**Strip winding machine for toroidal cores**

**Who needs it, and why**
- Makers of small transformers wind ring cores from silicon steel strip. Today an operator starts, cuts and fastens each core by hand.
- They want a machine that takes strip from a decoiler and gives finished cores unattended.

**The work**
- Cores: 60 mm bore first, other bores by changing tooling. Up to 115 mm outside and 3 kg.
- Strip: the customer's slit stock, 8 to 50 mm wide and 0.20 to 0.35 mm thick, with an insulating coat.
- Winding tension can be set from 60 to 90 N. The pull peaks at 300 N when the decoiler starts.
- First and last turns stay fastened through annealing at 800 °C.
- Nothing stands more than 4 mm into the bore.
- A 60/100 mm core of 0.3 mm strip takes 45 s or less.

**The site**
- Floor space 2.3 x 1.2 m with doors shut.
- One lift with a 1.25 t crane.
- Strip and spindle 1.0 to 1.2 m above the floor, for a standing operator.
- Supplies: 3 x 400 V with neutral, 16 A; air at 6 bar; bottled technical gases.
- The decoiler stands apart and starts on a contact.

**Safety**
- The site provides a fence and screens. Opening the gate must stop the drives.
- An emergency stop is in reach of whoever threads the strip.
- Electrical equipment to IEC 60204-1.

**Business**
- 30 machines a year.
- Build cost at most 35,000 euros.
- The maker is a small builder of special machines, with two fitters. No mould or die may be paid for by this machine.

The designer's answer:

## What the core asks of the machine

The hardest core to make is the narrowest: 60/115 mm from strip 8 x 0.2 mm has 27.5 / 0.2 = 137 turns. Wound at 90 N, they could squeeze the mandrel with 137 x 90 N x 2π = 77 kN. At a friction of 0.15, that takes 12 kN to push off.

The widest strip sets the shear. A square cut through 50 x 0.35 mm at 400 N/mm² needs 7 kN.

The peak pull sets the least spindle torque: 300 N x 57.5 mm = 17 N m.

## Choices weighed

| Question | Chosen | Rejected, and why |
|---|---|---|
| Starting the strip | A flat tip pushed into a slot, where a roller wedges it | A bent tang needs a bending station and stays in the bore |
| Fastening the turns | TIG tacks from outside | Glue and tape burn at 800 °C; for resistance welding, the coat insulates the layers |
| Feeding | Three strokes of a gripper | One long stroke adds about 2 x 225 mm, so 2.54 m in all; driven rolls need a third motor |
| Cutting | 80 mm cylinder and lever | A direct 125 mm cylinder gives 7.4 kN, hardly more than a square cut |
| Following the growing core | The whole strip table rises | From a fixed table, the strip kinks by 13° at the exit (27.5 mm over 115 mm) |
| Letting go of the core | Slit, springy mandrel | A solid one may need those 12 kN, a 160 mm cylinder at 6 bar |

The cost limit decides the rest: two motors, air for the short strokes, and hand screws for settings that change only with the strip or the core's size.

## One plate carries the work

Spindle, heads and table must stay in line, so they share one front plate, 1080 x 530 x 40 mm, machined all over. It stands on a welded base of 82.55 mm square tube under a 25.4 mm deck. Separate columns would need lining up by the fitters.

The spindle's axis is 1080 mm above the floor and the strip's middle 188 mm from the plate. Strip runs through entry drum, width guide, drag pad, feeder, shear and exit guide.

## Catching and releasing the strip

The mandrel's slot lies just under its crown. The tip pushes a 6 mm roller down a 7° ramp; pulling wedges it. The start lies about 2.8 mm inside the bore.

A 25 mm bore and four slits turn the mandrel into four spring jaws, so inner turns carry part of the squeeze. I estimate 15 kN left on the jaws, still to be tested: 15 x 0.15 = 2.3 kN to slide. The 100 mm stripper cylinder gives 7854 mm² x 0.6 N/mm² = 4.7 kN. It pushes 155 mm below the spindle's axis, so a deep ram on a profile rail takes 730 N m: 4.5 kN on each of two blocks 162 mm apart. A ring with fingers in the mandrel's grooves reaches under the first turn.

The mandrel's 20 mm shank carries presser and strip: √(754² + 300²) = 812 N at 63 mm, or 65 N/mm². Even tripled by notches, that is 195 N/mm², against the 500 or so that hardened 42CrMo4 bears in rotating bending.

## Winding

A 2 kW servo drives through a 7.5:1 worm and a 36:48 belt, 10:1 in all: 200 rpm and, at 85% efficiency, 81 N m. Taper rollers 30210 and 30209 carry the spindle, with a spacer ground for their preload.

Cut off at once, the spindle would coast to rest. So when the gate or a stop trips the safety relay, the weld supply and the air go at once, but the drives keep their power for 0.5 s, and the controller halts the lift at once and brakes the servo to rest in 0.3 s. I estimate 0.2 kg m² at the spindle, most of it the servo's rotor: 0.2 x 21 / 0.3 = 14 N m, well under 81.

Two felt pads brake the strip. Their springs give 72 N each at 35 mm length and 148 N at 24.5 mm. With felt friction near 0.17 on both faces, that is 50 to 100 N.

The table rises on a self-locking Tr20x4 screw, so it needs no brake. At 35% efficiency, 6 N m gives 3.3 kN against about 1.2 kN of weight.

## Tacking and cutting

The torch moves 10 mm to each side, and stop screws reduce this to 2 mm for 8 mm strip. Two rollers on the core set a 1.5 mm arc gap; a core narrow enough to pass between them rests on the torch's nozzle, at 1.2 mm. Rollers, a sprung shoe and a brush on the spindle's nose return the current. G10 parts insulate torch, cradle and presser roller, so the weld current needs no path through a bearing.

The shear's lever multiplies 3.0 kN by 120/43 to 8.4 kN, over a 9 mm ram stroke. The blades' 2° rake cuts only 10 mm of width at once, so the surplus is for dull edges.

## Making thirty a year

| Pieces | Material | Process, and what it asks |
|---|---|---|
| Base, brackets, table | S235 | Sawn or laser-cut, welded; deck and table faced afterwards |
| Hood, cabinets | DC01 sheet | Laser-cut and bent, radius equal to thickness |
| Spindle housing | GJL-300 | Cast from a foam pattern, turned; both bearing seats ground in one holding |
| Spindle, mandrel | 42CrMo4 | Turned, hardened, ground; mandrel slots wire-cut |
| Shear frame, weld carriage, width jaws | GJL-300 | Milled from bar |
| Feed head, weld and presser guides | 6061-T6 | Milled |
| Blades | D2 | Milled, hardened, ground |
| Strip guides | C45, O1 | Milled or turned, hardened where strip rubs |
| Insulators | G10 | Milled wet |

Foam patterns are used up with each casting, so no permanent tool is bought.

Bought: motors, reducer, belt, cylinders, rails, bearings, lead screw, torch, weld supply, valves, controls and wiring.

## Order of assembly

1. Weld and machine the base; fit feet, front plate and weld supply.
2. Build the spindle unit on the bench and insert it from the front. Add mandrel, drive and stripper.
3. Fit presser head, gauge and weld head.
4. Fit lift and table, then feeder, shear, drag pad, guides and controls.
5. Hang the cabinets, lay the lines while everything is open, then close the covers.

## Check against the brief

| Target | Verdict |
|---|---|
| Cores to 115 mm, 3 kg | Met: the retracted weld head stays 7.5 mm off a 115 mm core; the raised edge shoe clears a radius of 69 mm |
| Other bores | To be tested: mandrel and stripper ring are changed together, but only the 60 mm set is designed so far; the others must be drawn first |
| Strip 8 to 50 mm | Sizes met: the shear's jaws open from 8 to 54 mm, with nothing to spare at 8. For 0.35 mm strip, the mandrel's slot is 0.8 mm high and the shear gives 8.4 kN against 7. Pushing in 8 x 0.2 mm strip is to be tested |
| Tension 60 to 90 N | To be tested: it rests on the felt's friction |
| Fastening through annealing | To be tested: pull at the first and last turns of tacked cores after 800 °C |
| 4 mm into the bore | Met: 2.8 mm |
| 45 s a core | To be tested: 67 turns take 20 s, the rest an estimated 10 s |
| Floor 2.3 x 1.2 m | Met: 2.09 x 1.04 m |
| 1.25 t crane | To be weighed: estimated 950 kg |
| Height 1.0 to 1.2 m | Met: spindle 1.08 m, strip 1.075 to 1.158 m over the table's travel |
| Supplies | Met: 12 of 16 A, 6 bar, argon |
| Gate and threading stop | Stops met: one at the table's edge, 0.51 m from its entry end, one on the desk. For the gate and both stops, the servo brakes the spindle before it loses power. Gate not yet met: before release, the stopping time, measured with this braking and without it, must set the gate's distance, which the model doesn't have. At a walking speed of 1.6 m/s, the relay's 0.5 s alone ask for 0.8 m |
| IEC 60204-1 | To be tested: earth continuity and insulation, once the short-circuit protection is worked out |
| Decoiler contact | Met: it has two poles in the fence socket |
| No moulds or dies | Met: foam patterns only |
| 35,000 euros | Not costed; two motors, air strokes and hand-set guides serve it. Parts and hours must be priced before release |
| 30 a year, two fitters | Not shown: they have 52 / 30 = 1.7 weeks a machine, and the assembly hours are still to be worked out |

Weak spots:
- If friction between core and mandrel passes about 0.28 (4.7 kN less a tenth for the seals, over 15 kN), the stripper stalls. Should tests come near that, the jaws must be springier or the cylinder larger.
- The spindle has no brake: if the controller fails to stop the servo, it runs on for 0.5 s and then coasts. The lift, too, could then run on for 0.5 s, which is 10 mm at its 20 mm/s. This stays open: the drives must take their stop from the relay itself, and the servo needs a spring-set brake.
- Each bore needs its own mandrel and ring, and each strip width is set by hand.
- Felts wear, and the ring's groove wants grease weekly.
- The cores need a padded bin, which isn't in the model; the buyer must be asked to add it. The hood comes off for lifting.

design.py (build123d, millimetres) builds the pieces and their assembly, and ends with product, the parts list, where each made piece names the folder of its shop programs. Its other words: bodies: what moves as one, the first standing still; joins: how the copies of a body hold; joints: a tree, each at 0 in the pose drawn; stops: copies that meet at the end of a range; loops: pins that close a linkage; couples: gears, screws, belts and cables; followers: pushed along until they touch; springs: their two ends; order: each copy with the way it comes from, and how far; show: about six seconds of the product at work; along: threaded on before the wire is fixed; yearly: how many are made in a year; spec: the ratings, loads, sizes and flows of such a product; drives: what moves each axis; tools: tool points with their payload; unit: two parts of one bought reducer or screw; harnesses: wires and cables with their ends, holds and runs, cut to length. Part 1 of 13:

FILE: design.py
"""Automatic strip winding machine for toroidal cores.

x = 0 is the face of the front plate and y = 0 the spindle's axis. The strip runs toward -y: entry roller, width guide,
drag pad, hitch feeder, lever shear, exit guide, mandrel. A presser rides on top of the core, a TIG head tacks it from
the side, and a stripper pushes it off toward +x. The pieces of a unit are drawn about that unit's datum.
"""

from contextlib import contextmanager
from dataclasses import dataclass, replace
from functools import cache
from itertools import pairwise
from math import acos, asin, atan, atan2, copysign, cos, degrees, dist, hypot, pi, radians, sin, sqrt, tan

from build123d import *


PITCH = {3: 0.5, 4: 0.7, 5: 0.8, 6: 1, 8: 1.25, 10: 1.5, 12: 1.75, 16: 2, 20: 2.5}
CLEARANCE = {3: 3.4, 4: 4.5, 5: 5.5, 6: 6.6, 8: 9, 10: 11, 12: 13.5, 16: 17.5, 20: 22}
COUNTERBORE = {3: 6.5, 4: 8, 5: 9.5, 6: 11, 8: 14, 10: 17.5, 12: 20, 16: 26}
CAP_HEAD = {3: 5.5, 4: 7, 5: 8.5, 6: 10, 8: 13, 10: 16, 12: 18, 16: 24}
BUTTON_HEAD = {3: 5.7, 4: 7.6, 5: 9.5, 6: 10.5, 8: 14}
HEX_KEY = {3: 2.5, 4: 3, 5: 4, 6: 5, 8: 6, 10: 8, 12: 10, 16: 14}
NUT_FLATS = {6: 10, 8: 13, 10: 16, 12: 18, 20: 30}
BALL_BEARINGS = {"608": (8, 22, 7), "6000": (10, 26, 8), "6800": (10, 19, 5)}
WAYS = {"+X": (1, 0, 0), "-X": (-1, 0, 0), "+Y": (0, 1, 0), "-Y": (0, -1, 0), "+Z": (0, 0, 1), "-Z": (0, 0, -1)}
CAP, BUTTON, FLUSH, GRUB = "ISO4762", "ISO7380", "ISO10642", "ISO4026"
CUT = Mode.SUBTRACT
BOTH = (-1, 1)


@dataclass
class Screws:
    """A set of like screws. way: where the shanks point; seat: the level of the heads' bearing face on that axis;
    spots: their places on the other two axes; grip: from the seat to the tapped piece; sunk: depth of the counterbore."""

    d: int
    length: int
    way: str
    seat: float
    spots: list
    grip: float
    sunk: float = 0
    kind: str = CAP


@dataclass(frozen=True)
class AirCylinder:
    """Catalogue sizes. dead: body length without the stroke; neck: front face to the rod's shoulder; end: its thread."""

    bore: int
    stroke: int
    side: float
    dead: float
    square: float
    tap: int
    spigot: float
    rod: float
    neck: float
    end: tuple


@dataclass(frozen=True)
class Unit:
    """A bought unit on a mounting plate. ears: from screw to screw across it; places: (x, z, turn) of each copy."""

    w: float
    h: float
    depth: float
    ears: float
    places: list


@dataclass(frozen=True)
class Device:
    """A bought device on a DIN rail. poles: terminals in each tier of each end; tiers: their heights over the plate; xs: the place of each copy along the rail."""

    w: float
    h: float
    depth: float
    poles: int
    tiers: tuple
    rail: int
    xs: list


def span(size, middle=0):
    return (middle - size / 2, middle + size / 2)


def mid(pair):
    return (pair[0] + pair[1]) / 2


def extent(pair):
    return pair[1] - pair[0]


def sided(side, pair):
    return tuple(sorted(side * v for v in pair))


def grid(us, vs):
    return [(u, v) for u in us for v in vs]


def oblong(us, vs, r=0):
    return [(us[0], vs[0], r), (us[1], vs[0], r), (us[1], vs[1], r), (us[0], vs[1], r)]


def symmetric(half):
    """A closed outline from its half at u > 0."""
    return half + [(-c[0], *c[1:]) for c in reversed(half)]


def polar(radius, angle, centre=(0, 0)):
    return (centre[0] + radius * cos(radians(angle)), centre[1] + radius * sin(radians(angle)))


def bolt_circle(d, count, start=0, centre=(0, 0)):
    return [polar(d / 2, start + 360 * k / count, centre) for k in range(count)]


def spun(corners, angle):
    """An outline turned about its origin."""
    return [(*polar(v, angle + 90, polar(u, angle)), *r) for u, v, *r in corners]


# ---------------------------------------------------------------- sizes: stock and main levels
GA16, GA14, GA12, GA11 = 1.52, 1.9, 2.66, 3.04
PL5, PL6, PL8, PL10, PL13, PL19, PL22, PL25 = 4.76, 6.35, 7.94, 9.53, 12.7, 19.05, 22.225, 25.4
AXIS_Z = 1080  # height of the spindle
DECK_Z = 750
STRIP_X = 188  # front plate to the middle of the strip
MANDREL_D = 60  # set up for a 60/100 core
PASS = 60  # strip above the feed table
TABLE_Z = AXIS_Z + MANDREL_D / 2 - PASS
STRIP_GATE = 54  # clear width for strip of 8 to 50
AIR_BAR, PISTON_T = 6, 15
DOWEL_GRIP = 0.03  # a hole that holds a dowel is reamed so much under size
RING_GRIP = 0.01  # a journal that holds a bearing's inner ring is ground so much over size
# in each roller, a sleeve and two spacers back the inner rings from cheek to cheek, so that pressing the axle in loads no ball
BEARING_SUNK, RING_SPACER_T, RING_SPACERS = 1.55, 2, {8: 11, 10: 12.5}
FRICTION_RING, FRICTION_SEAT = (14, 2.5), (19, 2)  # an O-ring under each knob brakes it: bore, cord; its room: diameter, height
ROOT_R, ROOT_LEAD = 0.8, 1  # fillet at the root of a hardened shank, and the lead-in that clears it
PORTS = {"M5": (5, 0.8), "G1/8": (9.73, 0.907), "G1/4": (13.16, 1.337), "G3/8": (16.66, 1.337), "G1/2": (20.96, 1.814)}
CYLINDER_PORTS = {32: "G1/8", 40: "G1/4", 50: "G1/8", 80: "G3/8", 100: "G1/2"}
ELBOW_STAND, ELBOW_L, AIR_WAY = 11, 18, 4
THROTTLE_L, THROTTLE_NEEDLE, THROTTLE_SOCKET = 42, 25, 30  # a straight throttle, from its face: end, needle, floor of the socket
THROTTLE_HOSE = 6
# where the sockets of the front and the rear fitting point, from the rod's way; a second one is the pilot line's
HOLDING_SOCKETS = ((-90, 155), (-90, 25))
# the two reed switches of a cylinder share a socket M8 on its barrel: its side, and its place along the axis
REED_SOCKETS = {"Presser": ("+X", -100), "Approach": ("+Y", -75), "Stripper": ("+X", -110), "Head": ("-Y", -50), "Feed": ("-Y", -172), "Shear": ("-Y", -60)}
GROMMET_LIP, GROMMET_WALL = 2.5, 3
WAY_D, WAY_BUSH_BORE = 34, 25  # where lines pass a thick plate, a rubber bush is pressed into the hole
MOUNT_W, MOUNT_H, MOUNT_FOOT = 12, 8, 3  # screw-on tie mount; its datum is under the bundle, which runs along y
MOUNT_SCREW = Screws(6, 10, "-Z", MOUNT_FOOT, [(16, 0)], MOUNT_FOOT, kind=BUTTON)
STUD_FOOT, LUG_T, LUG_L, LUG_WIRE_Z, TOOTHED_T = 1, 1, 20, 3.2, 0.7  # earth points M6

# ---------------------------------------------------------------- sizes
TUBE, TUBE_WALL, TUBE_R = 82.55, PL10, 12.7  # the wall is tapped M8 for the cabinets
TUBE_SECTION = {"type": "box", "w": TUBE, "h": TUBE, "wall": TUBE_WALL, "r": TUBE_R}
BASE_X, BASE_Y = (-374, 97), (-400, 680)
BASE_MID = mid(BASE_Y)
SKID_X, SKID_Z = (-402, BASE_X[1] - GA11), 75
LEG_Z = (SKID_Z + TUBE, DECK_Z - PL25)
LEG_XS = (BASE_X[0] + TUBE / 2, BASE_X[1] - TUBE / 2)
LEG_YS = (BASE_Y[0] + TUBE / 2, BASE_Y[1] - TUBE / 2)
BAY_X, BAY_Y = extent(BASE_X) - 2 * TUBE, extent(BASE_Y) - 2 * TUBE
TOP_RAIL_Z = LEG_Z[1] - TUBE / 2
FOOT_XS, FOOT_PAD, FOOT_THREAD, FOOT_D = (-360, 68), 50, 20, 60  # the front feet stand under the deck's edge, against the table's overhang
DUCT_D, DUCT_XS, DUCT_Z = 60, (-190, -122), 250  # two ways from each cabinet into the base: signals and power at the near end, hoses and cables at the far one
PANEL_W, PANEL_H, PANEL_Z = 1070, 560, 440
PANEL_SCREWS = Screws(6, 10, "-X", GA14, grid(span(extent(LEG_YS)), (-250, -20, 220)), GA14, kind=BUTTON)
VENT_L, VENT_W, VENT_PITCH = 100, 6, 16
HANGER_YS, HANGER_X, HANGER_Z, HANGER_W = (-245, -20, 205, 430), (-265, -60), 532, 30  # they carry the looms under the deck
LANES = {"air": -235, "table": -190, "field": -145, "drives": -100}  # where each loom is tied to the hangers
END_SHEET_IN, FLOOR_T = 14, PL13
FLOOR_EARTHS = {"supply": (-270, -280, 0), "rear panel": (-325, -200, -90), "front panel": (50, -200, -90), "air cabinet": (-80, 530, 90)}  # a stud for each lead: (x, y, turn of its lug)

# datum: on the deck, under the spindle's axis, in the face of the front plate
DECK_X = (-380, 100)
DECK_DUCTS = [(-200, -200), (-200, 560)]
DECK_WAYS = {"servo": (-120, 476), "head": (-88, 92), "weld": (30, -115), "switches": (25, 565)}
DECK_EARTHS = {"hood": (-325, -310, -90), "hood cover": (-330, -170, -90), "table": (-270, 610, 0)}
LOOM_POST, LOOM_POST_H, LOOM_POST_TIES = ((-24, 22), 25), 230, {"root": 100, "tip": 215}  # an angle for two tie mounts: its face, its flange
LOOM_POSTS = {"near": Pos(-200, -246) * Rot(0, 0, 180), "head": Pos(-87, 122), "loop": Pos(-340, 560) * Rot(0, 0, 90), "weld": Pos(30, -143, -PL25) * Rot(180, 0, 0)}
PLATE_T, PLATE_H, PLATE_CHAMFER = 40, 530, 1
PLATE_SCREWS = Screws(16, 55, "+Z", -PL25, grid([-PLATE_T / 2], (-270, -110, 50, 210, 370, 560)), PL25)
PLATE_DOWELS = grid([-PLATE_T / 2], (-190, 290))
SLING_D, SLING_HOLES = 30, grid(span(860, BASE_MID), [480])
SHACKLE_ROOM = 48  # the shield is cut away so far round each sling hole; the hood comes off for lifting
TABLE_DUCT = (560, 210)  # the lines to the feed table pass the plate, the slide and the apron here (y, z)
PLATE_WAYS, PLATE_WAY_SKIN = {"weld": (-232, 28), "head": (86, 440), "eye": (-190, 415)}, (24, 25)  # (y, z), and the opening of the shield's grommet behind each
TABLE_SLOT = (TABLE_DUCT[0], TABLE_DUCT[1] + 6, 44, 128)  # (y, z, width, height)
PLATE_DUCTS = [TABLE_SLOT, *[(*spot, *PLATE_WAY_SKIN) for spot in PLATE_WAYS.values()]]
KNEE_W, KNEE_H, KNEE_REACH, KNEE_WEB_IN = 62, 515, 240, 20
KNEE_SCREW_IN, KNEE_SCREW_ZS = 47, (80, 260, 440)
KNEE_SCREWS = Screws(12, 45, "+X", -PLATE_T - PL19, grid((BASE_Y[0] + KNEE_SCREW_IN, BASE_Y[1] - KNEE_SCREW_IN), KNEE_SCREW_ZS), PL19)
HOOD_X, HOOD_Y, HOOD_H, HOOD_FOOT = (-380, -60), span(1072, BASE_MID), 520, 30
HOOD_FOOT_X = (-366, -305)
HOOD_FRAME_X, HOOD_FRAME_T = HOOD_X[0] + 6, PL6
HOOD_SCREWS = Screws(6, 10, "-Z", GA14, grid((-352, -320), (HOOD_Y[0] + 19, HOOD_Y[1] - 19)), GA14, kind=BUTTON)
COVER_W, COVER_H = 1060, 508
HOOD_EARTH, COVER_EARTH, PANEL_EARTH = (-336, 200), (-250, 200), (-270, -260)  # studs inside: (x, z), (y, z) and (y, z)
COVER_SCREWS = Screws(5, 8, "+X", HOOD_FRAME_X - GA14, grid([BASE_MID + 340 * (k - 1.5) for k in range(4)], (20, 498)), GA14, kind=BUTTON)

# ---------------------------------------------------------------- sizes: cabinets (datum: middle of the back, +y to the door)
CAB_W, CAB_D, CAB_X = 520, 278, -300
CAB_H, CAB_Z = 1000, 650
CAB_LIP_IN, CAB_LIP, RIM_CORNER = 23, 14.5, 15
DOOR_Y, SEAL_T = (285, 299), 7  # the lip squeezes the foam by a third
HINGE_AT, HINGE_ZS, HINGE_D, HINGE_L = (-CAB_W / 2 + 7, 291), (-360, 360), 8, 24  # concealed
HINGE_STAND = DOOR_Y[1] - GA14 - HINGE_AT[1]
DOOR_HEEL = (HINGE_AT[0] + CAB_W / 2 - 2 * GA14, HINGE_STAND)  # the edge of the door's notch, which stops on the hinge
DOOR_SWING = round(degrees(atan2(DOOR_HEEL[1], DOOR_HEEL[0]) + acos(HINGE_D / 2 / hypot(*DOOR_HEEL))), 1)
LOCK_X, LOCK_D, LOCK_REACH = CAB_W / 2 - 55, 22, DOOR_Y[1] - CAB_D + GA14  # flush quarter turn
LOCK_SCREW = Screws(5, 8, "+Y", -LOCK_REACH - 3, [(0, 0)], 0.2, kind=BUTTON)
CAB_BOLTS = [(x - CAB_X, z - CAB_Z) for x, z in grid([LEG_XS[0]], (220, 450, TOP_RAIL_Z)) + grid((-210, -90), [TOP_RAIL_Z])]
CAB_SCREWS = {side: Screws(8, 20, "-Y" if side > 0 else "+Y", side * GA14, CAB_BOLTS, GA14) for side in BOTH}
CAB_DUCTS = [(x - CAB_X, DUCT_Z - CAB_Z) for x in DUCT_XS]
CAB_INLETS, INLET_D, INLET_L = [(-200, 185), (-100, 185)], 20, 14  # in the floor
CORD_D, MAIN_HOSE, HOSE_D, FENCE_POLES = 13, 12, 6, bolt_circle(9, 8)
CAB_VENTS = ((80, 195), -440, 7)  # in the air cabinet's rear side, for the valves' exhaust
DRAIN_AT = (7, 170)  # a membrane grommet in each floor: one lets out the air filter's drain hose, the other is a spare entry
CAB_EARTH, DOOR_EARTH = (215, -250), (-180, -250)  # the door's strap: studs on the hinge's side (y, z) and on the door (x, z)
CAB_BOND = (120, -420)  # the stud that earths the cabinet, on the lock's side (y, z)
PLUG_D, PLUG_L, PLUG_AT, CORD_COIL, CORD_R, CORD_TURNS = 64, 140, (-400, -430), (-220, -470), 100, 6  # the cord, 5 m in all, lies coiled under the electric cabinet
GEAR_W, GEAR_H, GEAR_T, GEAR_STAND = 440, 900, PL5, 20  # mounting plate, tapped M4 and M5
GEAR_Y = GEAR_STAND + GEAR_T
GEAR_SCREWS = Screws(8, 20, "-Y", GEAR_Y, grid(span(GEAR_W - 30), span(GEAR_H - 30)), GEAR_T)
UNIT_EAR, UNIT_EAR_T = 14, 3
# Electric plate, from the top: drives, power rail, control rail, terminals. Motor cables come down its edge at -x, power rises in the trunking beside them, signals at +x
DIN_L, DIN_X, DIN_ZS, TRUNK_ZS = 310, 17, (57, -129, -290), (150, -36, -222)
TRUNK_W, TRUNK_H, TRUNK_WALL, TRUNK_SLOT, TRUNK_PITCH, TRUNK_BEAD, TRUNK_LID_T = 40, 60, 2, 10, 20, (0.7, 3), 1.5
UPRIGHT_L, (POWER_X, SIGNAL_X) = TRUNK_ZS[0] - TRUNK_ZS[-1] + TRUNK_W, span(DIN_L + TRUNK_W + 6, DIN_X)
TRUNK_LENGTHS = {"Trunking": DIN_L, "Upright trunking": UPRIGHT_L}
ELECTRIC_TRUNKS = {"Trunking": [(DIN_X, z, 0) for z in TRUNK_ZS], "Upright trunking": [(POWER_X, TRUNK_ZS[1], 90), (SIGNAL_X, TRUNK_ZS[1], -90)]}
DIN_SCREWS = Screws(4, 12, "-Y", GEAR_Y + 1, grid(span(DIN_L - 16, DIN_X), DIN_ZS), 1)
ELECTRIC_UNITS = {"Servo drive": Unit(100, 190, 180, 80, [(100, 340, 0)]), "Stepper drive": Unit(56, 150, 100, 0, [(-20, 335, 0)]), "Mains filter": Unit(56, 150, 85, 0, [(-100, 315, 0)])}
# the sockets in the underside of each drive: (x, y, width)
DRIVE_SOCKETS = {"Servo drive": {"motor": (-25, 19, 28), "encoder": (15, 19, 12), "mains": (-23, 53, 28), "control": (17, 41, 20), "pulses": (37, 41, 12)},
                 "Stepper drive": {"motor": (-14, 19, 24), "encoder": (11, 19, 20), "mains": (-14, 53, 20), "pulses": (15, 41, 12)}}
FILTER_POLES, PLC_PORTS = (10, 42), {"panel": 12, "stepper": 32, "servo": 52}  # the filter's terminals: pitch and height; RJ45 sockets in the controller's face
RAIL_DEVICES = {"Breaker": Device(54, 85, 70, 3, (38,), 0, [5, -50, -105]), "Contactor": Device(54, 80, 86, 6, (38,), 0, [130, 70]),
                "Controller": Device(150, 90, 75, 40, (25,), 1, [85]), "Safety relay": Device(45, 99, 110, 8, (22, 36), 1, [-33]), "Power supply": Device(75, 100, 110, 9, (38,), 1, [-98]),
                "Terminal row": Device(252, 50, 56, 72, (11, 18, 25, 32), 2, [44]), "Earth terminals": Device(50, 50, 56, 8, (32,), 2, [-111])}
# Air plate, from the top: service unit, the valves' junction box, valves, regulators and the reed switches' box, argon valve
VALVES = {"Presser": 6, "Approach": 6, "Stripper": 6, "Head": 6, "Shift": 6, "Grip": 4, "Feed": 6, "Shear": 6}  # their cylinders and hoses
REGULATED = [("Presser", 1), ("Approach", 1), ("Stripper", 0)]  # the hoses that pass a regulator: to the front (0) or the rear (1) of that cylinder
VALVE_PITCH, VALVE_SIZE, VALVE_COIL_H = 24, (22, 70, 35), 45
VALVE_XS = [VALVE_PITCH * (k - (len(VALVES) - 1) / 2) for k in range(len(VALVES))]
SERVICE, MANIFOLD = Unit(200, 50, 62, 100, [(32, 340, 0)]), Unit(224, VALVE_SIZE[1], 40, 208, [(20, 20, 0)])
REGULATOR, GAS_VALVE = Unit(40, 40, 44, 0, [(x, -170, 0) for x in (-145, -60, 25)]), Unit(28, 40, 36, 0, [(-70, -330, 90)])
JUNCTION = Unit(200, 30, 36, 144, [(20, 150, 0), (165, -110, 90)])
SOCKET_L, COIL_SOCKET_Z = 6, 65  # round sockets stand so far out of their units; that of a valve's coil, over the manifold's middle
AIR_UNITS = {"Air service unit": SERVICE, "Valve manifold": MANIFOLD, "Air regulator": REGULATOR, "Argon valve": GAS_VALVE, "Junction box": JUNCTION}
SERVICE_XS, SERVICE_Y = [SERVICE.h * (k - 1.5) for k in range(4)], SERVICE.depth - SERVICE.h / 2  # shut-off, filter-regulator, dump valve, pressure switch
BOWL_L = 98  # to the end of its automatic drain
MANIFOLD_WAYS, EXHAUST_Z, UNIT_PORT_Y = ((11, -13), (29, -22)), 22, 22  # working ways: (y of the port, z under the valve)
VALVE_SCREWS = Screws(3, 40, "-Y", VALVE_SIZE[2], [(-7, -28), (7, 12)], VALVE_SIZE[2])
MANIFOLD_SCREWS = replace(VALVE_SCREWS, seat=MANIFOLD.depth + VALVE_SCREWS.seat, spots=[(x + u, z) for x in VALVE_XS for u, z in VALVE_SCREWS.spots])
MAIN_ELBOW_STAND, MAIN_ELBOW_L, MAIN_SOCKET, MAIN_BORE = 18, 28, 18, 8
# a switch on the lock's side sees the electric cabinet's door: (x, z), and its bracket's studs (y, z)
DOOR_SWITCH_AT, DOOR_SWITCH_Y = (215, 80), 271
DOOR_SWITCH_STUDS = grid((228, 250), [DOOR_SWITCH_AT[1]])
# let into the sides of the electric cabinet: (y, z, width, height, depth)
SCREEN, ISOLATOR, FAN, OUTLET = (-160, 390, 192, 138, 36), (-180, 200, 76, 76, 80), (-190, -380, 125, 125, 60), (-190, 400, 125, 125, 20)
BEZEL, BEZEL_T = 6, 1.5
SCREEN_SOCKETS, ISOLATOR_POLES = {"panel power": 30, "panel link": 60}, (20, 14)  # in their undersides: along y; from the switch's back, and pitch
WELDER_AT, WELDER_SIZE = (-140, 100), (200, 420, 300)  # in the base
WELDER_PLUGS, WELDER_MAINS, WELDER_REMOTE = {"torch": (70, 130), "cradle": (30, 130), "brush": (-10, 130)}, (20, 60), (-70, 90)  # in its front (x, z)
WELDER_GAS, WELDER_NOSE, WELD_SOCKET_L, WELD_PLUG = (0, 90), 24, 8, (9, 14, 22, 60)  # argon, in its back; plug 10-25: pin and its length, grip and its length
WELD_NOSE = (6.5, 3, 10)  # on the pin, it locks behind the socket's cam: its reach, width and depth
WELDER_SCREWS = Screws(6, 10, "-Z", 3, grid(span(WELDER_SIZE[0] + 24), span(WELDER_SIZE[1] - 60)), 3, kind=BUTTON)

# ---------------------------------------------------------------- sizes: spindle (datum: its axis, in the face of the front plate)
AXIS_H = AXIS_Z - DECK_Z
BARREL_D, TAIL_D, NOSE_D, NOSE_FLANGE_D, COVER_D = 133, 130, 198, 214, 176
HOUSING_X, NOSE_CAP_X, NOSE_COVER_X = (-240, 38), (38, 68), (68, 88)
FRONT_BEARING, REAR_BEARING = (50, 90, 21.75), (45, 85, 20.75)  # taper rollers 30210 and 30209, back to back
FRONT_RINGS, REAR_RINGS = (20, 17), (19, 16)  # ISO 355: widths of cone and cup
CUP_SEAT_X = (HOUSING_X[0] + REAR_BEARING[2], HOUSING_X[1] - FRONT_BEARING[2])
SPACER_X = (HOUSING_X[0] + REAR_RINGS[0], HOUSING_X[1] - FRONT_RINGS[0])  # from cone to cone
SPACER_TUBE, SPACER_NOSE = (57.15, 47.625), (53, 10)  # the nose clears the cage of the 30209
FRONT_SEAL, REAR_SEAL = (60, 80, 8), (40, 55, 7)
REAR_CAP_X = (-268, HOUSING_X[0])
SHAFT_D = 40
PULLEY_SEAT_D, REDUCER_SHAFT_D = 35, 25
SPINDLE_THREAD_X = (-254, HOUSING_X[0])  # KM9 thread
TAB_WASHER, TAB_SLOT = (69, 1.25), (7, 2.5)  # MB9: outside, thickness; its slot: width, depth
JOURNALS, GRIND_RELIEF = (FRONT_BEARING[0] + RING_GRIP, REAR_BEARING[0] + RING_GRIP), (0.6, 2.5)  # k5; relief: off the diameter, width
HOUSING_CORE, HOUSING_FLANGE_T, HOUSING_GROOVE_X = 78, 20, (27, 33)
NOSE_REGISTER, TAIL_REGISTER, REGISTER_L = 100, 94, 3  # they centre the caps
NIPPLE_TURN = 45  # the housing sits turned by so much, to bring its nipples clear of the stripper
NIPPLE_THREAD, NIPPLES = (8, 1), [(9, NOSE_FLANGE_D / 2 - 1), (-200, BARREL_D / 2 - 1)]  # one for each bearing: (x, seat under the axis)
MANDREL_X = (125, 215)  # it starts at the spindle's face, so that mandrels down to 15 fit
# The mandrel is bored and slit like a collet. Its four jaws, of about 70 kN/mm each, give 0.06 at most, so that the core's inner turns bear the outer ones.
# The tightest core (60/130 of strip 8 x 0.2, wound with 100 N) then grips it with 15 kN at most and slides at 2.3 kN
MANDREL_BORE, SLIT_ROOT_X, SLIT_W, SLIT_TURNS = 25, 140, 2, (45, 135, 225, 315)
GROOVE_W, GROOVE_R = 6, (MANDREL_D / 2 - 3, MANDREL_D / 2 + 1)  # along each slit, for a finger of the stripper ring
MANDREL_GROOVES = [spun(oblong(GROOVE_R, span(GROOVE_W), 0.5), turn) for turn in SLIT_TURNS]
SHANK_D, SHANK_L, SHANK_FLAT_W, SHANK_FLAT_R = 20, 50, 11, 8.2  # Weldon 20 (DIN 1835 B)
SHANK_FLAT_X, SOCKET_FLOOR_X = MANDREL_X[0] - SHANK_L / 2, MANDREL_X[0] - SHANK_L - 3
SHANK_FLAT = [(SHANK_FLAT_X + u, -r) for u, r in symmetric([(SHANK_FLAT_W / 2, SHANK_FLAT_R), (SHANK_FLAT_W / 2 + 3, SHANK_FLAT_R + 3)])]
# The strip's tip slides up the mandrel and under a lip just below its crown. There it pushes a lightly sprung roller back down a ramp; when the strip is pulled,
# the roller wedges it against the lip, as in a freewheel, and holds from a friction of 0.06. The core begins with a flat that lies within 3 of its bore
SLOT_Z, SLOT_MOUTH_Y, LIP_Y, LIP_LEAD = (MANDREL_D / 2 - 3.3, MANDREL_D / 2 - 2.5), 16, 10.5, (1, 0.3)
CATCH_D, CATCH_L, CATCH_RAMP, CATCH_ROOM = 6, 32, 7, (1.5, 11.4)  # the room: from and to which y
CATCH_AT = (8, SLOT_Z[1] - CATCH_D / 2)
CATCH_TRAVEL = round((CATCH_AT[0] - CATCH_D / 2 - CATCH_ROOM[0]) / cos(radians(CATCH_RAMP)), 2)  # it opens 0.43
CATCH_FLOOR = [(y, CATCH_AT[1] - CATCH_D / 2 / cos(radians(CATCH_RAMP)) - (CATCH_AT[0] - y) * tan(radians(CATCH_RAMP)), 1) for y in CATCH_ROOM]
MANDREL_SLOT = [*CATCH_FLOOR, (CATCH_ROOM[1], SLOT_Z[0]), (SLOT_MOUTH_Y, SLOT_Z[0]), (SLOT_MOUTH_Y, MANDREL_D / 2), (LIP_Y, MANDREL_D / 2),
                (LIP_Y, SLOT_Z[1] + LIP_LEAD[1]), (LIP_Y - LIP_LEAD[0], SLOT_Z[1]), (CATCH_ROOM[0], SLOT_Z[1], 0.8)]
CATCH_HOLE_Z, CATCH_SPOT_D, CATCH_SPOT_Y = CATCH_AT[1] - 0.5, 5.556, -12  # springs and pins go in from spot faces behind the crown
CATCH_SPRING = (3.6, 0.25, 9, 11.5, 13)  # outside, wire, fitted and free length, active coils: two give 0.4 N, which strip of 8 x 0.2 can push
CATCH_SPRING_Y = (CATCH_AT[0] - CATCH_D / 2 - CATCH_SPRING[2], CATCH_AT[0] - CATCH_D / 2)
CATCH_GRUBS = Screws(5, 8, "+Y", CATCH_SPRING_Y[0] - 8, grid(span(18, STRIP_X), [CATCH_HOLE_Z]), 0, kind=GRUB)
CATCH_PIN_D, CATCH_PIN_HOLE, CATCH_PIN_L, CATCH_PIN_Y = 4, 4.1, 24, CATCH_SPOT_Y - 1.5  # two pins, bonded in with retaining compound, keep the roller in line with the strip
CATCH_PINS = grid(span(CATCH_L + CATCH_PIN_D + 1, STRIP_X), [CATCH_HOLE_Z])
PULLEY_KEY, REDUCER_KEY = (10, 8, 28, 5), (8, 7, 28, 4)  # DIN 6885: width, height, length, depth in the shaft
PULLEY_X, BELT_W, BELT_T, BELT_PITCH = (-320, -280), 30, 2.6, 8
SPINDLE_TEETH, REDUCER_TEETH, BELT_CENTRES = 48, 36, 311.6  # belt 960-8M-30
WASHER_D = 45
HOUSING_SCREWS = Screws(10, 45, "-X", 27, bolt_circle(156, 6, 0), 27, sunk=11)
NOSE_SCREWS = Screws(8, 55, "-X", 79, bolt_circle(130, 6, 30), 41, sunk=9)
REAR_CAP_SCREWS = Screws(6, 35, "+X", REAR_CAP_X[0] + 7, bolt_circle(108, 4, 45), 21, sunk=7)
MANDREL_GRUB = Screws(12, 12, "+Z", -SHANK_FLAT_R - 12, [(SHANK_FLAT_X, 0)], 0, kind=GRUB)
PULLEY_SCREW = Screws(10, 25, "+X", PULLEY_X[0] - PL5, [(0, 0)], PL5 + 1)
PILLAR_YS, PILLAR_D, PILLAR_FLANGE, BRIDGE_X = span(420), 69.85, 80, -215
PILLAR_SCREWS = Screws(8, 30, "+X", -PLATE_T - PL13, grid(span(64), span(64)), PL13)
BRIDGE_HOLD = grid(span(220), span(70))  # for holding it on the mill
BRIDGE_SCREWS = Screws(16, 55, "+X", BRIDGE_X - PL19, grid(PILLAR_YS, [0]), PL19)
# a sensor on the tail bridge sees a finger on the spindle's end washer when the mandrel's slot faces the strip
INDEX_R, INDEX_W, INDEX_X, INDEX_LEG_Y = 70, 12, PULLEY_X[0] - PL5 / 2, -85
INDEX_SCREWS = Screws(5, 12, "+X", BRIDGE_X - PL19 - GA11, grid((INDEX_LEG_Y - 40, INDEX_LEG_Y - 60), [0]), GA11)
# worm box 063 (datum: middle of its output shaft) and servo 130
WORM_RATIO, WORM_CENTRES, REDUCER_FOOT, REDUCER_FLANGE_Y = 7.5, 63, 72, 115
REDUCER_X, REDUCER_H = -205, PL19 + REDUCER_FOOT
REDUCER_Y = sqrt(BELT_CENTRES**2 - (AXIS_H - REDUCER_H) ** 2)
SERVO_SIDE, SERVO_L, SERVO_NM, SERVO_RPM, SERVO_KEY = 130, 190, 9.55, 2000, (6, 6, 40, 3.5)
MOTOR_SOCKET_OUT, MOTOR_SOCKET_L, SERVO_SOCKETS = 20, 16, {"motor": (23, 45), "encoder": (12, 13)}  # angled sockets: off the case, and their reach; (thread, from the motor's back)
REDUCER_SCREWS = Screws(8, 35, "+Z", -REDUCER_H, grid(span(85), span(100)), PL19, kind=FLUSH)
SLED_SCREWS = Screws(12, 45, "-Z", -REDUCER_FOOT + 2.5, grid(span(140), span(150)), PL19 + 2.5)
SERVO_SCREWS = Screws(8, 25, "-Y", REDUCER_FLANGE_Y + 12, bolt_circle(145, 4, 45, (0, WORM_CENTRES)), 12)
SLED, JACK_LUG, JACK_GAP, JACK_L = (184, 220), (50, 28), 16, 60  # a screw in a lug on the deck pushes the sled until the belt is taut
JACK_LUG_Y = (-SLED[1] / 2 - JACK_GAP - PL13, -SLED[1] / 2 - JACK_GAP)
JACK_SCREW = Screws(6, JACK_L, "+Y", -SLED[1] / 2 - JACK_L, [(0, 12 - REDUCER_H)], 0)
# Stripper, under the spindle. The cylinder gives 4.7 kN. Its moment, 730 N m, goes through a deep ram into a profile rail: 4.5 kN on each of two blocks that are rated 27 kN.
# It returns on 0.5 bar, and all that it then moves toward stays 25 away or more
STRIPPER_CYL = AirCylinder(100, 80, 110, 138, 89, 10, 55, 25, 51, (20, 1.5, 40))
STRIPPER_X, STRIPPER_T, STRIPPER_Z, FINGER_GAP = 126, 15, -155, 25
STRIPPER_RAM_T, STRIPPER_RAM_X, STRIPPER_RAM_Z = 38.1, (-226, FINGER_GAP), (30 - AXIS_H, -245, -NOSE_FLANGE_D / 2 - FINGER_GAP)  # foot and back; sole, foot and top
STRIPPER_RAM = [(STRIPPER_RAM_X[0], STRIPPER_RAM_Z[0]), (STRIPPER_X, STRIPPER_RAM_Z[0]), (STRIPPER_X, STRIPPER_RAM_Z[2]),
                (STRIPPER_RAM_X[1], STRIPPER_RAM_Z[2]), (STRIPPER_RAM_X[1], STRIPPER_RAM_Z[1], 15), (STRIPPER_RAM_X[0], STRIPPER_RAM_Z[1])]
# A ring turns with the mandrel and is centred by it. Its fingers run in the grooves and its tooth in the slot's mouth, under the core's first turn
STRIPPER_RING_D, STRIPPER_RING_NECK, STRIPPER_RING_X, STRIPPER_RING_BORE, FINGER_PLAY = 84, 68, (123, 142), MANDREL_D + 0.06, 0.1
RING_FINGER = oblong((GROOVE_R[0] + 2 * FINGER_PLAY, GROOVE_R[1]), span(GROOVE_W - 2 * FINGER_PLAY), 0.5)
RING_TOOTH = oblong((LIP_Y + 3 * FINGER_PLAY, SLOT_MOUTH_Y), (SLOT_Z[0] + FINGER_PLAY, MANDREL_D / 2 - 1))
# the plate ends in a fork, which pushes the ring by two lands at the height of the axis
STRIPPER_W, STRIPPER_LAND_X, STRIPPER_LAND_Z, STRIPPER_PLAY = 104, STRIPPER_X + 9, (-8, 12), 0.3
STRIPPER_FORK_GAP, STRIPPER_GROOVE_X = STRIPPER_RING_NECK + 2 * STRIPPER_PLAY, (STRIPPER_X - STRIPPER_PLAY, STRIPPER_LAND_X + STRIPPER_PLAY)
# a sheet on each side keeps hands out from behind the ram
GUARD_L, GUARD_Y, GUARD_Z = STRIPPER_X - FINGER_GAP, (21, 60), (-252, -112)
GUARD_SCREWS = Screws(5, 12, "-X", GA14, grid([45], span(80)), GA14)
GUARD_PLACES = [Pos(0, 0, mid(GUARD_Z)) * Rot(turn, 0, 0) for turn in (0, 180)]
STRIPPER_TAP_L, THROTTLE_ROOM = 30, (90, 40)
STRIPPER_RAM_HOLD = [(-200, -262), (-20, -262), (75, -245), (75, -185)]  # for holding it on the mill
STRIPPER_GATE = oblong(span(STRIPPER_RAM_T + 10), (-12, AXIS_H + STRIPPER_RAM_Z[1] + 5), 11)  # the ram's foot passes plate and shield here
STRIPPER_RAIL_X, STRIPPER_BLOCK_XS = (STRIPPER_RAM_X[0], STRIPPER_X - 2), (-105, 57)
STRIPPER_RAIL_SCREWS = Screws(5, 20, "-X", 9, grid([0], [mid(STRIPPER_RAIL_X) + 60 * (k - 2.5) for k in range(6)]), 9, sunk=8.5)  # in the rail's own axes
STRIPPER_RAIL_AT = Pos(0, 0, STRIPPER_RAM_Z[0]) * Rot(0, 90, 0)
STRIPPER_BLOCK_SCREWS = Screws(5, 20, "+Z", -14, [(x + u, y) for x in STRIPPER_BLOCK_XS for u, y in grid(span(36), span(32))], 14, sunk=PL25 - 14)
STRIPPER_CYL_SCREWS = Screws(10, 45, "-X", -11, grid(span(STRIPPER_CYL.square), span(STRIPPER_CYL.square, STRIPPER_Z)), PLATE_T - 11, sunk=11)
STRIPPER_SCREWS = Screws(8, 20, "-X", STRIPPER_X + 6.5, grid([0], (-160, -215, -270)), 6.5, sunk=STRIPPER_T - 6.5)
GUIDE_ROD_D, BUSH_D, BUSH_L = 20, 32, 42  # linear bush LM20
CIRCLIP, BUSH_SUNK = (33.7, 1.2), 4  # DIN 472 32: groove, thickness

# ---------------------------------------------------------------- sizes: presser head (the spindle's datum; drawn raised)
RISER_Y, RISER_Z, RISER_CHAMFER = span(256, -44), (PLATE_H - AXIS_H, 330), 1.5
RISER_SCREWS = Screws(16, 140, "-Z", RISER_Z[1] - 17, grid([-PLATE_T / 2], [mid(RISER_Y) + 80 * k for k in (-1, 0, 1)]), extent(RISER_Z) - 17, sunk=17)
HEAD_T, HEAD_Y, HEAD_Z = PL22, (-157, 66), (125, 385)
HEAD_SCREWS = Screws(8, 30, "-X", 13, grid((-144, 0), (160, 235, 305)), 13, sunk=HEAD_T - 13)
MINI_YS, MINI_X, MINI_Z, MINI_BLOCK_ZS = span(87), 7, (150, 350), (225, 325)  # mini rail 15, let into the head plate
MINI_HOLES, MINI_BLOCK_HOLES = [40 * k for k in range(-2, 3)], grid(span(25), span(20))
MINI_RAIL_SCREWS = Screws(3, 10, "-X", MINI_X + 5.5, grid(MINI_YS, [mid(MINI_Z) + z for z in MINI_HOLES]), 5.5)
SADDLE_X, SADDLE_W, SADDLE_Z = (MINI_X + 16, MINI_X + 16 + PL8), 134, (200, 350)
MINI_BLOCK_SCREWS = Screws(3, 10, "-X", SADDLE_X[0] + 6.5, [(y + u, z + v) for y, z in grid(MINI_YS, MINI_BLOCK_ZS) for u, v in MINI_BLOCK_HOLES], 6.5, sunk=PL8 - 6.5)
HEAD_W, HEAD_FRONT_X = 95, 145
QUILL_X, QUILL_W, QUILL_Z = (HEAD_FRONT_X + PL8, 215), 62, (240, 340)
PRESS_ROD_X, PRESS_ROD_L, PRESS_CYL_X = 184, 230, 252
QUILL_SCREWS = Screws(6, 20, "+X", HEAD_FRONT_X, grid(span(46), span(60, mid(QUILL_Z))), PL8, kind=FLUSH)
PRESS_BUSH_D, PRESS_BUSH_L, PRESS_BUSH_FLANGE = 28, 35, (50, 6)
PRESS_BUSH_SCREWS = Screws(4, 12, "-Z", PRESS_BUSH_FLANGE[1], bolt_circle(40, 4), PRESS_BUSH_FLANGE[1])
HEAD_CYL = AirCylinder(50, 50, 64, 45, 46.5, 8, 0, 16, 26, (12, 1.25, 22))
HEAD_CYL_X, SHELF_Z = 55, (362, 382)
SHELF_SCREWS = Screws(8, 30, "+X", 9, grid(span(18), [mid(SHELF_Z)]), HEAD_T - 9, sunk=9)
HEAD_CYL_SCREWS = Screws(8, 25, "+Z", SHELF_Z[0] + 9, grid(span(46.5, HEAD_CYL_X), span(46.5)), 11, sunk=9)
PRESS_CYL = AirCylinder(40, 80, 54, 105, 38, 6, 35, 16, 30, (12, 1.25, 24))
PRESS_PLATE_X, PRESS_PLATE_Y, PRESS_PLATE_Z = (123, 226), (-69, 53), (195, 207)
PRESS_CYL_Z = PRESS_PLATE_Z[0] + PRESS_CYL.neck + PRESS_CYL.end[2]
PRESS_ANGLE_SCREWS = Screws(6, 20, "-X", QUILL_X[1] + 6, grid(span(46), (285, 330)), 6, kind=FLUSH)
PRESS_CYL_SCREWS = Screws(6, 20, "+Z", PRESS_CYL_Z - 9, grid(span(38, PRESS_CYL_X), span(38)), 9)
PRESS_ROD_SCREW = Screws(8, 35, "+Z", PRESS_PLATE_Z[0], [(PRESS_ROD_X, 0)], extent(PRESS_PLATE_Z), kind=FLUSH)
PRESS_ROLL_D, PRESS_ROLL_W, PRESS_ROLL_Z = 40, 30, 155
FORK_SCREWS = Screws(6, 20, "+Z", PRESS_PLATE_Z[0] - 10, grid(span(40, PRESS_ROD_X), span(79)), 10)
FLAG_X, FLAG_Y, FLAG_H = (123, 145, 164), (-68, -68 + PL8), 80
FLAG_SCREWS = Screws(4, 20, "+Z", PRESS_PLATE_Z[0], grid((132, 152), [mid(FLAG_Y)]), extent(PRESS_PLATE_Z))
# diameter gauge: a hand wheel sets the height at which a sensor sees the presser's flag
GAUGE_AT, GAUGE_X, GAUGE_W, GAUGE_Z = (84, -99.5), (63, 104), 49, (133, 247)
GAUGE_NUT_Z, GAUGE_NUT_H, GAUGE_NUT_W, GAUGE_RANGE = 202, 24, 20, (-43, 17)
GAUGE_FOOT_X = (HEAD_T, HEAD_T + PL8)
GAUGE_FOOT_SCREWS = Screws(6, 20, "-X", GAUGE_FOOT_X[1], [(GAUGE_AT[1], 150), (GAUGE_AT[1], 230), (-145, 195)], PL8, kind=FLUSH)
GAUGE_CHEEK_HOLES = grid([74], (141, 239))
GAUGE_CHEEK_SCREWS = [Screws(5, 12, way, GAUGE_AT[1] + side * (GAUGE_W / 2 + PL5), GAUGE_CHEEK_HOLES, PL5) for side, way in ((-1, "+Y"), (1, "-Y"))]
GAUGE_ARM_X, GAUGE_ARM_Y = (105, 164), (GAUGE_AT[1] - PL6, GAUGE_AT[1])
GAUGE_ARM_SCREWS = Screws(4, 12, "+Y", GAUGE_ARM_Y[0], grid([110], span(12, GAUGE_NUT_Z)), PL6)
EYE_X, EYE_H, EYE_T = (138, 162), 12, 3
EYE_SCREWS = Screws(3, 6, "-Y", GAUGE_ARM_Y[1], grid((142, 150), [GAUGE_NUT_Z]), EYE_T, kind=FLUSH)
WHEEL_D, WHEEL_T, WHEEL_Z = 65, 14, (GAUGE_Z[1] + 0.2, GAUGE_Z[1] + 26)
WHEEL_FLUTES, WHEEL_FLUTE_D, WHEEL_FLUTE_DEPTH = 20, 8, 1.5
WHEEL_SCREW = Screws(5, 12, "-Z", WHEEL_Z[1] + 1.5, [GAUGE_AT], 1.5)
WHEEL_HUB_D = 28
WHEEL_GRUB = Screws(4, 10, "-X", GAUGE_AT[0] + WHEEL_HUB_D / 2 - 0.5, [(GAUGE_AT[1], GAUGE_Z[1] + 6)], 0, kind=GRUB)

# ---------------------------------------------------------------- sizes: weld head (datum: middle of the core)
WELD_RANGE, SHIFT = (-5, 55), 10  # the whole stroke reaches the smallest mandrel
WELD_SHELF_Z = (-70 - PL19, -70)
WELD_FOOT_Y, WELD_FOOT_Z, WELD_PAD_Y, WELD_W = (-260, -130), (-210, -70), (-388, -236), 66

WELD_ROOT_X, WELD_KNEE_X = PL10 - STRIP_X, -49
WELD_RIB_Y, WELD_RIB_L, WELD_RIB_H = -215, 100, 105
WELD_FOOT_SCREWS = Screws(10, 25, "-X", WELD_ROOT_X, grid((-243, -150), (-190, -120)), PL10)
WELD_BLOCK_Y, WELD_BLOCK_TOP, WELD_ROD_ZS, WELD_ROD_Y = (-385, -241), 60, (-45, 35), (-454, -184)
WELD_BLOCK_SCREWS = Screws(8, 25, "+Z", WELD_SHELF_Z[1] - 10, grid(span(48), (-335, -291)), 10, sunk=PL19 - 10)
BUSH_TUBE = (31.75, 3)  # outside, wall
WELD_CYL = AirCylinder(32, 60, 47, 94, 32.5, 6, 30, 12, 44, (10, 1.25, 22))
WELD_CYL_Y, WELD_CYL_Z = WELD_PAD_Y[1] - PL8, -122
WELD_CYL_SCREWS = Screws(6, 20, "-Y", WELD_PAD_Y[1], grid(span(32.5), span(32.5, WELD_CYL_Z)), PL8, kind=FLUSH)
CARRIAGE_W, CARRIAGE_Y, CARRIAGE_TOP = 80, (-188.5, -169), 48
# The cylinder always runs right out. When the rollers meet the core, a spring in a cup on the carriage takes the rest of the stroke
WELD_SPRING = (24, 2, 100, 140, 15)  # outside, wire, fitted and free length, active coils: 40 to 100 N
PLUNGER_D, PLUNGER_AT, PLUNGER_COLLAR_T, PLUNGER_TAP_L, TOMMY_D = 20, (0, WELD_CYL_Z), 5, 18, 5
WELD_SPRING_Y = (CARRIAGE_Y[1] + PLUNGER_COLLAR_T, CARRIAGE_Y[1] + PLUNGER_COLLAR_T + WELD_SPRING[2])
CUP_D, CUP_BORE, CUP_FLOOR_T, CUP_VENT_D, CUP_FLANGE = 31, 25, 4, 12, (50, 6)
CUP_SCREWS = Screws(4, 12, "-Y", CARRIAGE_Y[1] + CUP_FLANGE[1], bolt_circle(41, 4, 45, PLUNGER_AT), CUP_FLANGE[1])
WELD_ROD_SCREWS = Screws(8, 25, "-Y", CARRIAGE_Y[1] - 8.5, grid([0], WELD_ROD_ZS), 6.5, sunk=8.5)
CROSS_W, CROSS_Y, CROSS_Z, CROSS_ROD_D, CROSS_RODS = 128, (-189, -162), (-52, 72), 12, grid([-179], (-28, 18))
SHIFT_X, SHIFT_SIDE, SHIFT_AT, SHIFT_LUG_X = (-16, 57), 40, (-214, -5), (-43, -32)
SHIFT_PORTS, SHIFT_PORT_Z = grid((17, 41), [SHIFT_AT[0]]), SHIFT_AT[1] - SHIFT_SIDE / 2  # underneath
SHIFT_SCREWS = Screws(4, 45, "+Y", SHIFT_AT[0] - 15.5, grid([-2], span(26, SHIFT_AT[1])), 35.5, sunk=4.5)
SHIFT_LUG_SCREWS = Screws(5, 30, "-Y", CROSS_Y[1] - 6, grid([mid(SHIFT_LUG_X)], (55, 66)), 21, sunk=6)
SHIFT_ROD_SCREW = Screws(5, 16, "+X", SHIFT_LUG_X[0] + 1.5, [SHIFT_AT], extent(SHIFT_LUG_X) - 1.5, 1.5, FLUSH)
# A stop screw in each ear of the cross slide sets that tack from 10 down to 2 off the strip's middle; a soft-tipped screw from below locks it
SHIFT_STOP_AT, SHIFT_STOP_D, SHIFT_STOP_L, SHIFT_STOP_IN = (-179, -42), 6, 16, SHIFT - 2
SHIFT_STOPS = {name: Screws(SHIFT_STOP_D, SHIFT_STOP_L, way, side * (CARRIAGE_W / 2 + SHIFT + SHIFT_STOP_L), [SHIFT_STOP_AT], 0, kind=GRUB) for name, side, way in (("rear", -1, "+X"), ("front", 1, "-X"))}
SHIFT_LOCKS = Screws(4, 8, "+Z", SHIFT_STOP_AT[1] - SHIFT_STOP_D / 2 - 8, grid(span(CARRIAGE_W + 2 * SHIFT + 10), SHIFT_STOP_AT[:1]), 0, kind=GRUB)
GIB_X, GIB_H, GIB_Z, TORCH_PLATE_T, TONGUE = (43, 62), 90, -5, 8, (5, 4)
GIB_SCREWS = Screws(5, 12, "-Y", CROSS_Y[1] + 4.5, grid([56], span(76)), 4.5, sunk=5.5)
CRADLE_W, CRADLE_Y, CRADLE_Z = 68, (CROSS_Y[1] + TORCH_PLATE_T, -66), (-24, -14)
CRADLE_SINK = 1.5  # the heads lie so far under the back of the torch plate, which insulates the cradle
CRADLE_SCREWS = Screws(5, 16, "+Y", CROSS_Y[1] + CRADLE_SINK, grid(span(44), [mid(CRADLE_Z)]), TORCH_PLATE_T - CRADLE_SINK, CRADLE_SINK, FLUSH)
CONTACT_D, CONTACT_X, CONTACT_Y = 25, (8, 27), -75  # the rollers set the arc gap and return the weld current
TORCH_ROD_XS, TORCH_ROD_Y, TORCH_BLOCK_Y = span(48), -159, (-140, -110)
TORCH_D, ARC_GAP, TORCH_TAIL_Y = 12, 1.5, -152
TORCH_NECK, TORCH_NECK_Y, TORCH_NECK_LEAN = (9, 32), -146.5, 15  # current and argon come in from below; the neck leans clear of the spring cup
TORCH_BLOCK_TOP, TORCH_CAP_Z, TORCH_FLAT_Z = 17, (17.5, 26.5), 5  # the cap bears on a flat of the barrel, which sets the torch along and about its axis
NOZZLE_D, NOZZLE_BORE, NOZZLE_BACK, NOZZLE_VENT = 8, 6, 0.3, 2  # spot nozzle: it rests on cores that pass between the rollers
TORCH_CLAMP_SCREWS = Screws(5, 20, "-Z", TORCH_CAP_Z[1], [(TORCH_ROD_XS[0], -132), (TORCH_ROD_XS[1], -132), (TORCH_ROD_XS[1], -119)], TORCH_CAP_Z[1] - TORCH_BLOCK_TOP)
TORCH_GRUBS = Screws(4, 8, "+Z", -13, grid(TORCH_ROD_XS, [mid(TORCH_BLOCK_Y)]), 0, kind=GRUB)  # they lock the arc gap, and are reached through the cradle
WELD_LUG_T, WELD_LUG_L, WELD_LUG_D = 2, 28, 8  # the return lead's lug
RETURN_SCREW = Screws(5, 12, "-X", CRADLE_W / 2 + WELD_LUG_T, [(-78, mid(CRADLE_Z))], WELD_LUG_T)
# Narrow cores pass between the rollers. A copper shoe on a spring contact pin meets the outer turn just under the nozzle, whatever its width, from 22 across upward
RETURN_PIN, RETURN_PIN_NUT, RETURN_STEM_D, RETURN_TRAVEL = Screws(6, 20, "-Y", -74, [(0, mid(CRADLE_Z))], 0), (8, 4), 4, 3.5
RETURN_SHOE_D, RETURN_SHOE_Y, RETURN_COLLAR = 26, (-66, -60), (4.8, (-82, -78))
# A brush in the nose cover leads the weld current off the spindle ahead of its bearings. It hangs on an insulator, with air all round, and cradle and presser roller are insulated too,
# so that neither pole of the supply touches the frame, and no current passes a bearing. Its 3.1 cm2 take 32 A/cm2 for the half second of a tack (the spindle's datum)
BRUSH_X, BRUSH_TIP, BRUSH_BOX, BRUSH_AIR, BRUSH_OUT = 77, (12.5, 25), (14.5, 27), 1.5, 3
BRUSH_PLATE_X, BRUSH_PLATE_Y, BRUSH_PLATE_H, BRUSH_FLANGE, BRUSH_HEAD_L = (69, 92), (-92, -80), 74, (50, 3), 14
BRUSH_PLATE_SCREWS = Screws(4, 20, "+Y", BRUSH_PLATE_Y[0], grid([BRUSH_X], span(62)), extent(BRUSH_PLATE_Y))
BRUSH_BOX_SCREWS = Screws(4, 12, "+Y", BRUSH_PLATE_Y[0] - BRUSH_FLANGE[1], grid([BRUSH_X], span(40)), BRUSH_FLANGE[1])
BRUSH_SCREW = replace(RETURN_SCREW, way="+Y", seat=BRUSH_PLATE_Y[0] - BRUSH_HEAD_L - WELD_LUG_T, spots=[(BRUSH_X, 0)])

# ---------------------------------------------------------------- sizes: table lift (datum: on the deck, in the plate's face, at the screw)
LIFT_Y, LIFT_W, LIFT_RANGE, LIFT_SCREW_X, LIFT_LEAD = 473, 400, (-35, 48), 24, 4  # the strip goes from the spindle's axis to clear over a core of 130
LIFT_PAD_T, LIFT_PAD_W = 9, 48
RAIL_YS = span(LIFT_W - LIFT_PAD_W)
SLIDE_X, SLIDE_Z, BLOCK_L = (LIFT_PAD_T + 30, 70), (140, 330), 78  # square block 20. Right down, slide and apron leave 105 over the deck, room for a hand
BLOCK_ZS = (SLIDE_Z[0] + BLOCK_L / 2, SLIDE_Z[1] - BLOCK_L / 2)
RAIL_Z = (SLIDE_Z[0] + LIFT_RANGE[0], SLIDE_Z[1] + LIFT_RANGE[1])
TOP_BAR_Z = (430, 450)
RAIL_SCREWS = Screws(5, 30, "-X", LIFT_PAD_T + 9, grid([0], [mid(RAIL_Z) + 60 * k for k in range(-2, 3)]), LIFT_PAD_T + 9, sunk=8.5)
END_STOP_SCREWS = Screws(8, 55, "-X", SLIDE_X[0] - 9, grid(span(24), [RAIL_Z[1] + 14]), SLIDE_X[0] - 9, sunk=9)
TOP_BAR_SCREWS = Screws(6, 35, "-Z", TOP_BAR_Z[1], grid(span(17, LIFT_SCREW_X), span(35)), extent(TOP_BAR_Z))
BLOCK_SCREWS = Screws(5, 30, "-X", SLIDE_X[1] - 7, grid(span(32), span(36)), extent(SLIDE_X) - 7, sunk=7)
NUT_ARM_W, NUT_ARM_Z, NUT_BOSS_W, NUT_BOSS_X = 50, (SLIDE_Z[1], SLIDE_Z[1] + 28), 58, 3
LIFT_NUT_D, LIFT_NUT_L, LIFT_NUT_FLANGE, LIFT_NUT_HOLES = 32, 44, (55, 12), 45  # flange nut Tr20x4, its flange cut to two flats
NUT_ARM_SCREWS = Screws(5, 30, "-Z", NUT_ARM_Z[0] + 20, grid(span(16, mid(SLIDE_X)), span(32)), 20, sunk=extent(NUT_ARM_Z) - 20)
LIFT_NUT_SCREWS = Screws(6, 20, "+Z", SLIDE_Z[1] - LIFT_NUT_FLANGE[1], grid([LIFT_SCREW_X], span(LIFT_NUT_HOLES)), LIFT_NUT_FLANGE[1])
NUT_RELIEF = (2, 50, 14)  # in the slide's back, for that flange: depth, width, height
# a tube covers the lead screw, and a buffer on it stops the nut, out of reach behind the slide
SCREW_TUBE, SCREW_TUBE_FOOT, LIFT_BUFFER_T = (28.575, 22.225), (26, 15), 8
LIFT_BUFFER_Z = LIFT_NUT_SCREWS.seat + LIFT_RANGE[0] - LIFT_BUFFER_T
# a bent tube in the slide takes the table's lines through the plate; in the hood they roll in a loop of radius 72 or more, gripped at both ends
LOOM_TUBE, LOOM_TUBE_R, LOOM_TUBE_X, LOOM_TUBE_TOP = (38.1, 2), 76, (-142, 82), 326
LOOM_TUBE_GRUB = Screws(6, 16, "+Z", TABLE_DUCT[1] - LOOM_TUBE[0] / 2 - 16, [(mid(SLIDE_X), TABLE_DUCT[0] - LIFT_Y)], 0, kind=GRUB)
THRUST_BEARING, LANTERN_Z, STEPPER_SIDE, STEPPER_NM = (15, 35, 15.9), (-PL25 - 100, -PL25), 86, 6  # 3202; NEMA 34 and its torque at speed
STEPPER_L, STEPPER_SOCKETS = 135, {"motor": (12, 38), "encoder": (12, 13)}
LANTERN_BAR = (88.9, 127)
LANTERN_ROOM, LANTERN_PILOT, LANTERN_WINDOW = 62, 73.05, 40  # for retainer and coupling; NEMA 34 mount
THRUST_Z, RETAINER = LANTERN_Z[1] - THRUST_BEARING[2], (29, 60, 6)  # the ring under the bearing: bore, outside, thickness
THRUST_THREAD_Z, THRUST_NUT = (LANTERN_Z[1] - 26, LANTERN_Z[1] - 15), (THRUST_BEARING[0], 24, 8.6)
RETAINER_SCREWS = Screws(5, 20, "+Z", THRUST_Z - RETAINER[2], bolt_circle(48, 4, 45, (LIFT_SCREW_X, 0)), RETAINER[2])
LANTERN_SCREWS = Screws(8, 80, "+Z", LANTERN_Z[1] - 64, grid(span(50, LIFT_SCREW_X + 5), span(106)), 64, sunk=extent(LANTERN_Z) - 64)
STEPPER_SCREWS = Screws(5, 20, "+Z", LANTERN_Z[0] - 10, grid(span(69.6, LIFT_SCREW_X), span(69.6)), 10)
COUPLING_Z = (LANTERN_Z[0] + 14, LANTERN_Z[0] + 64)
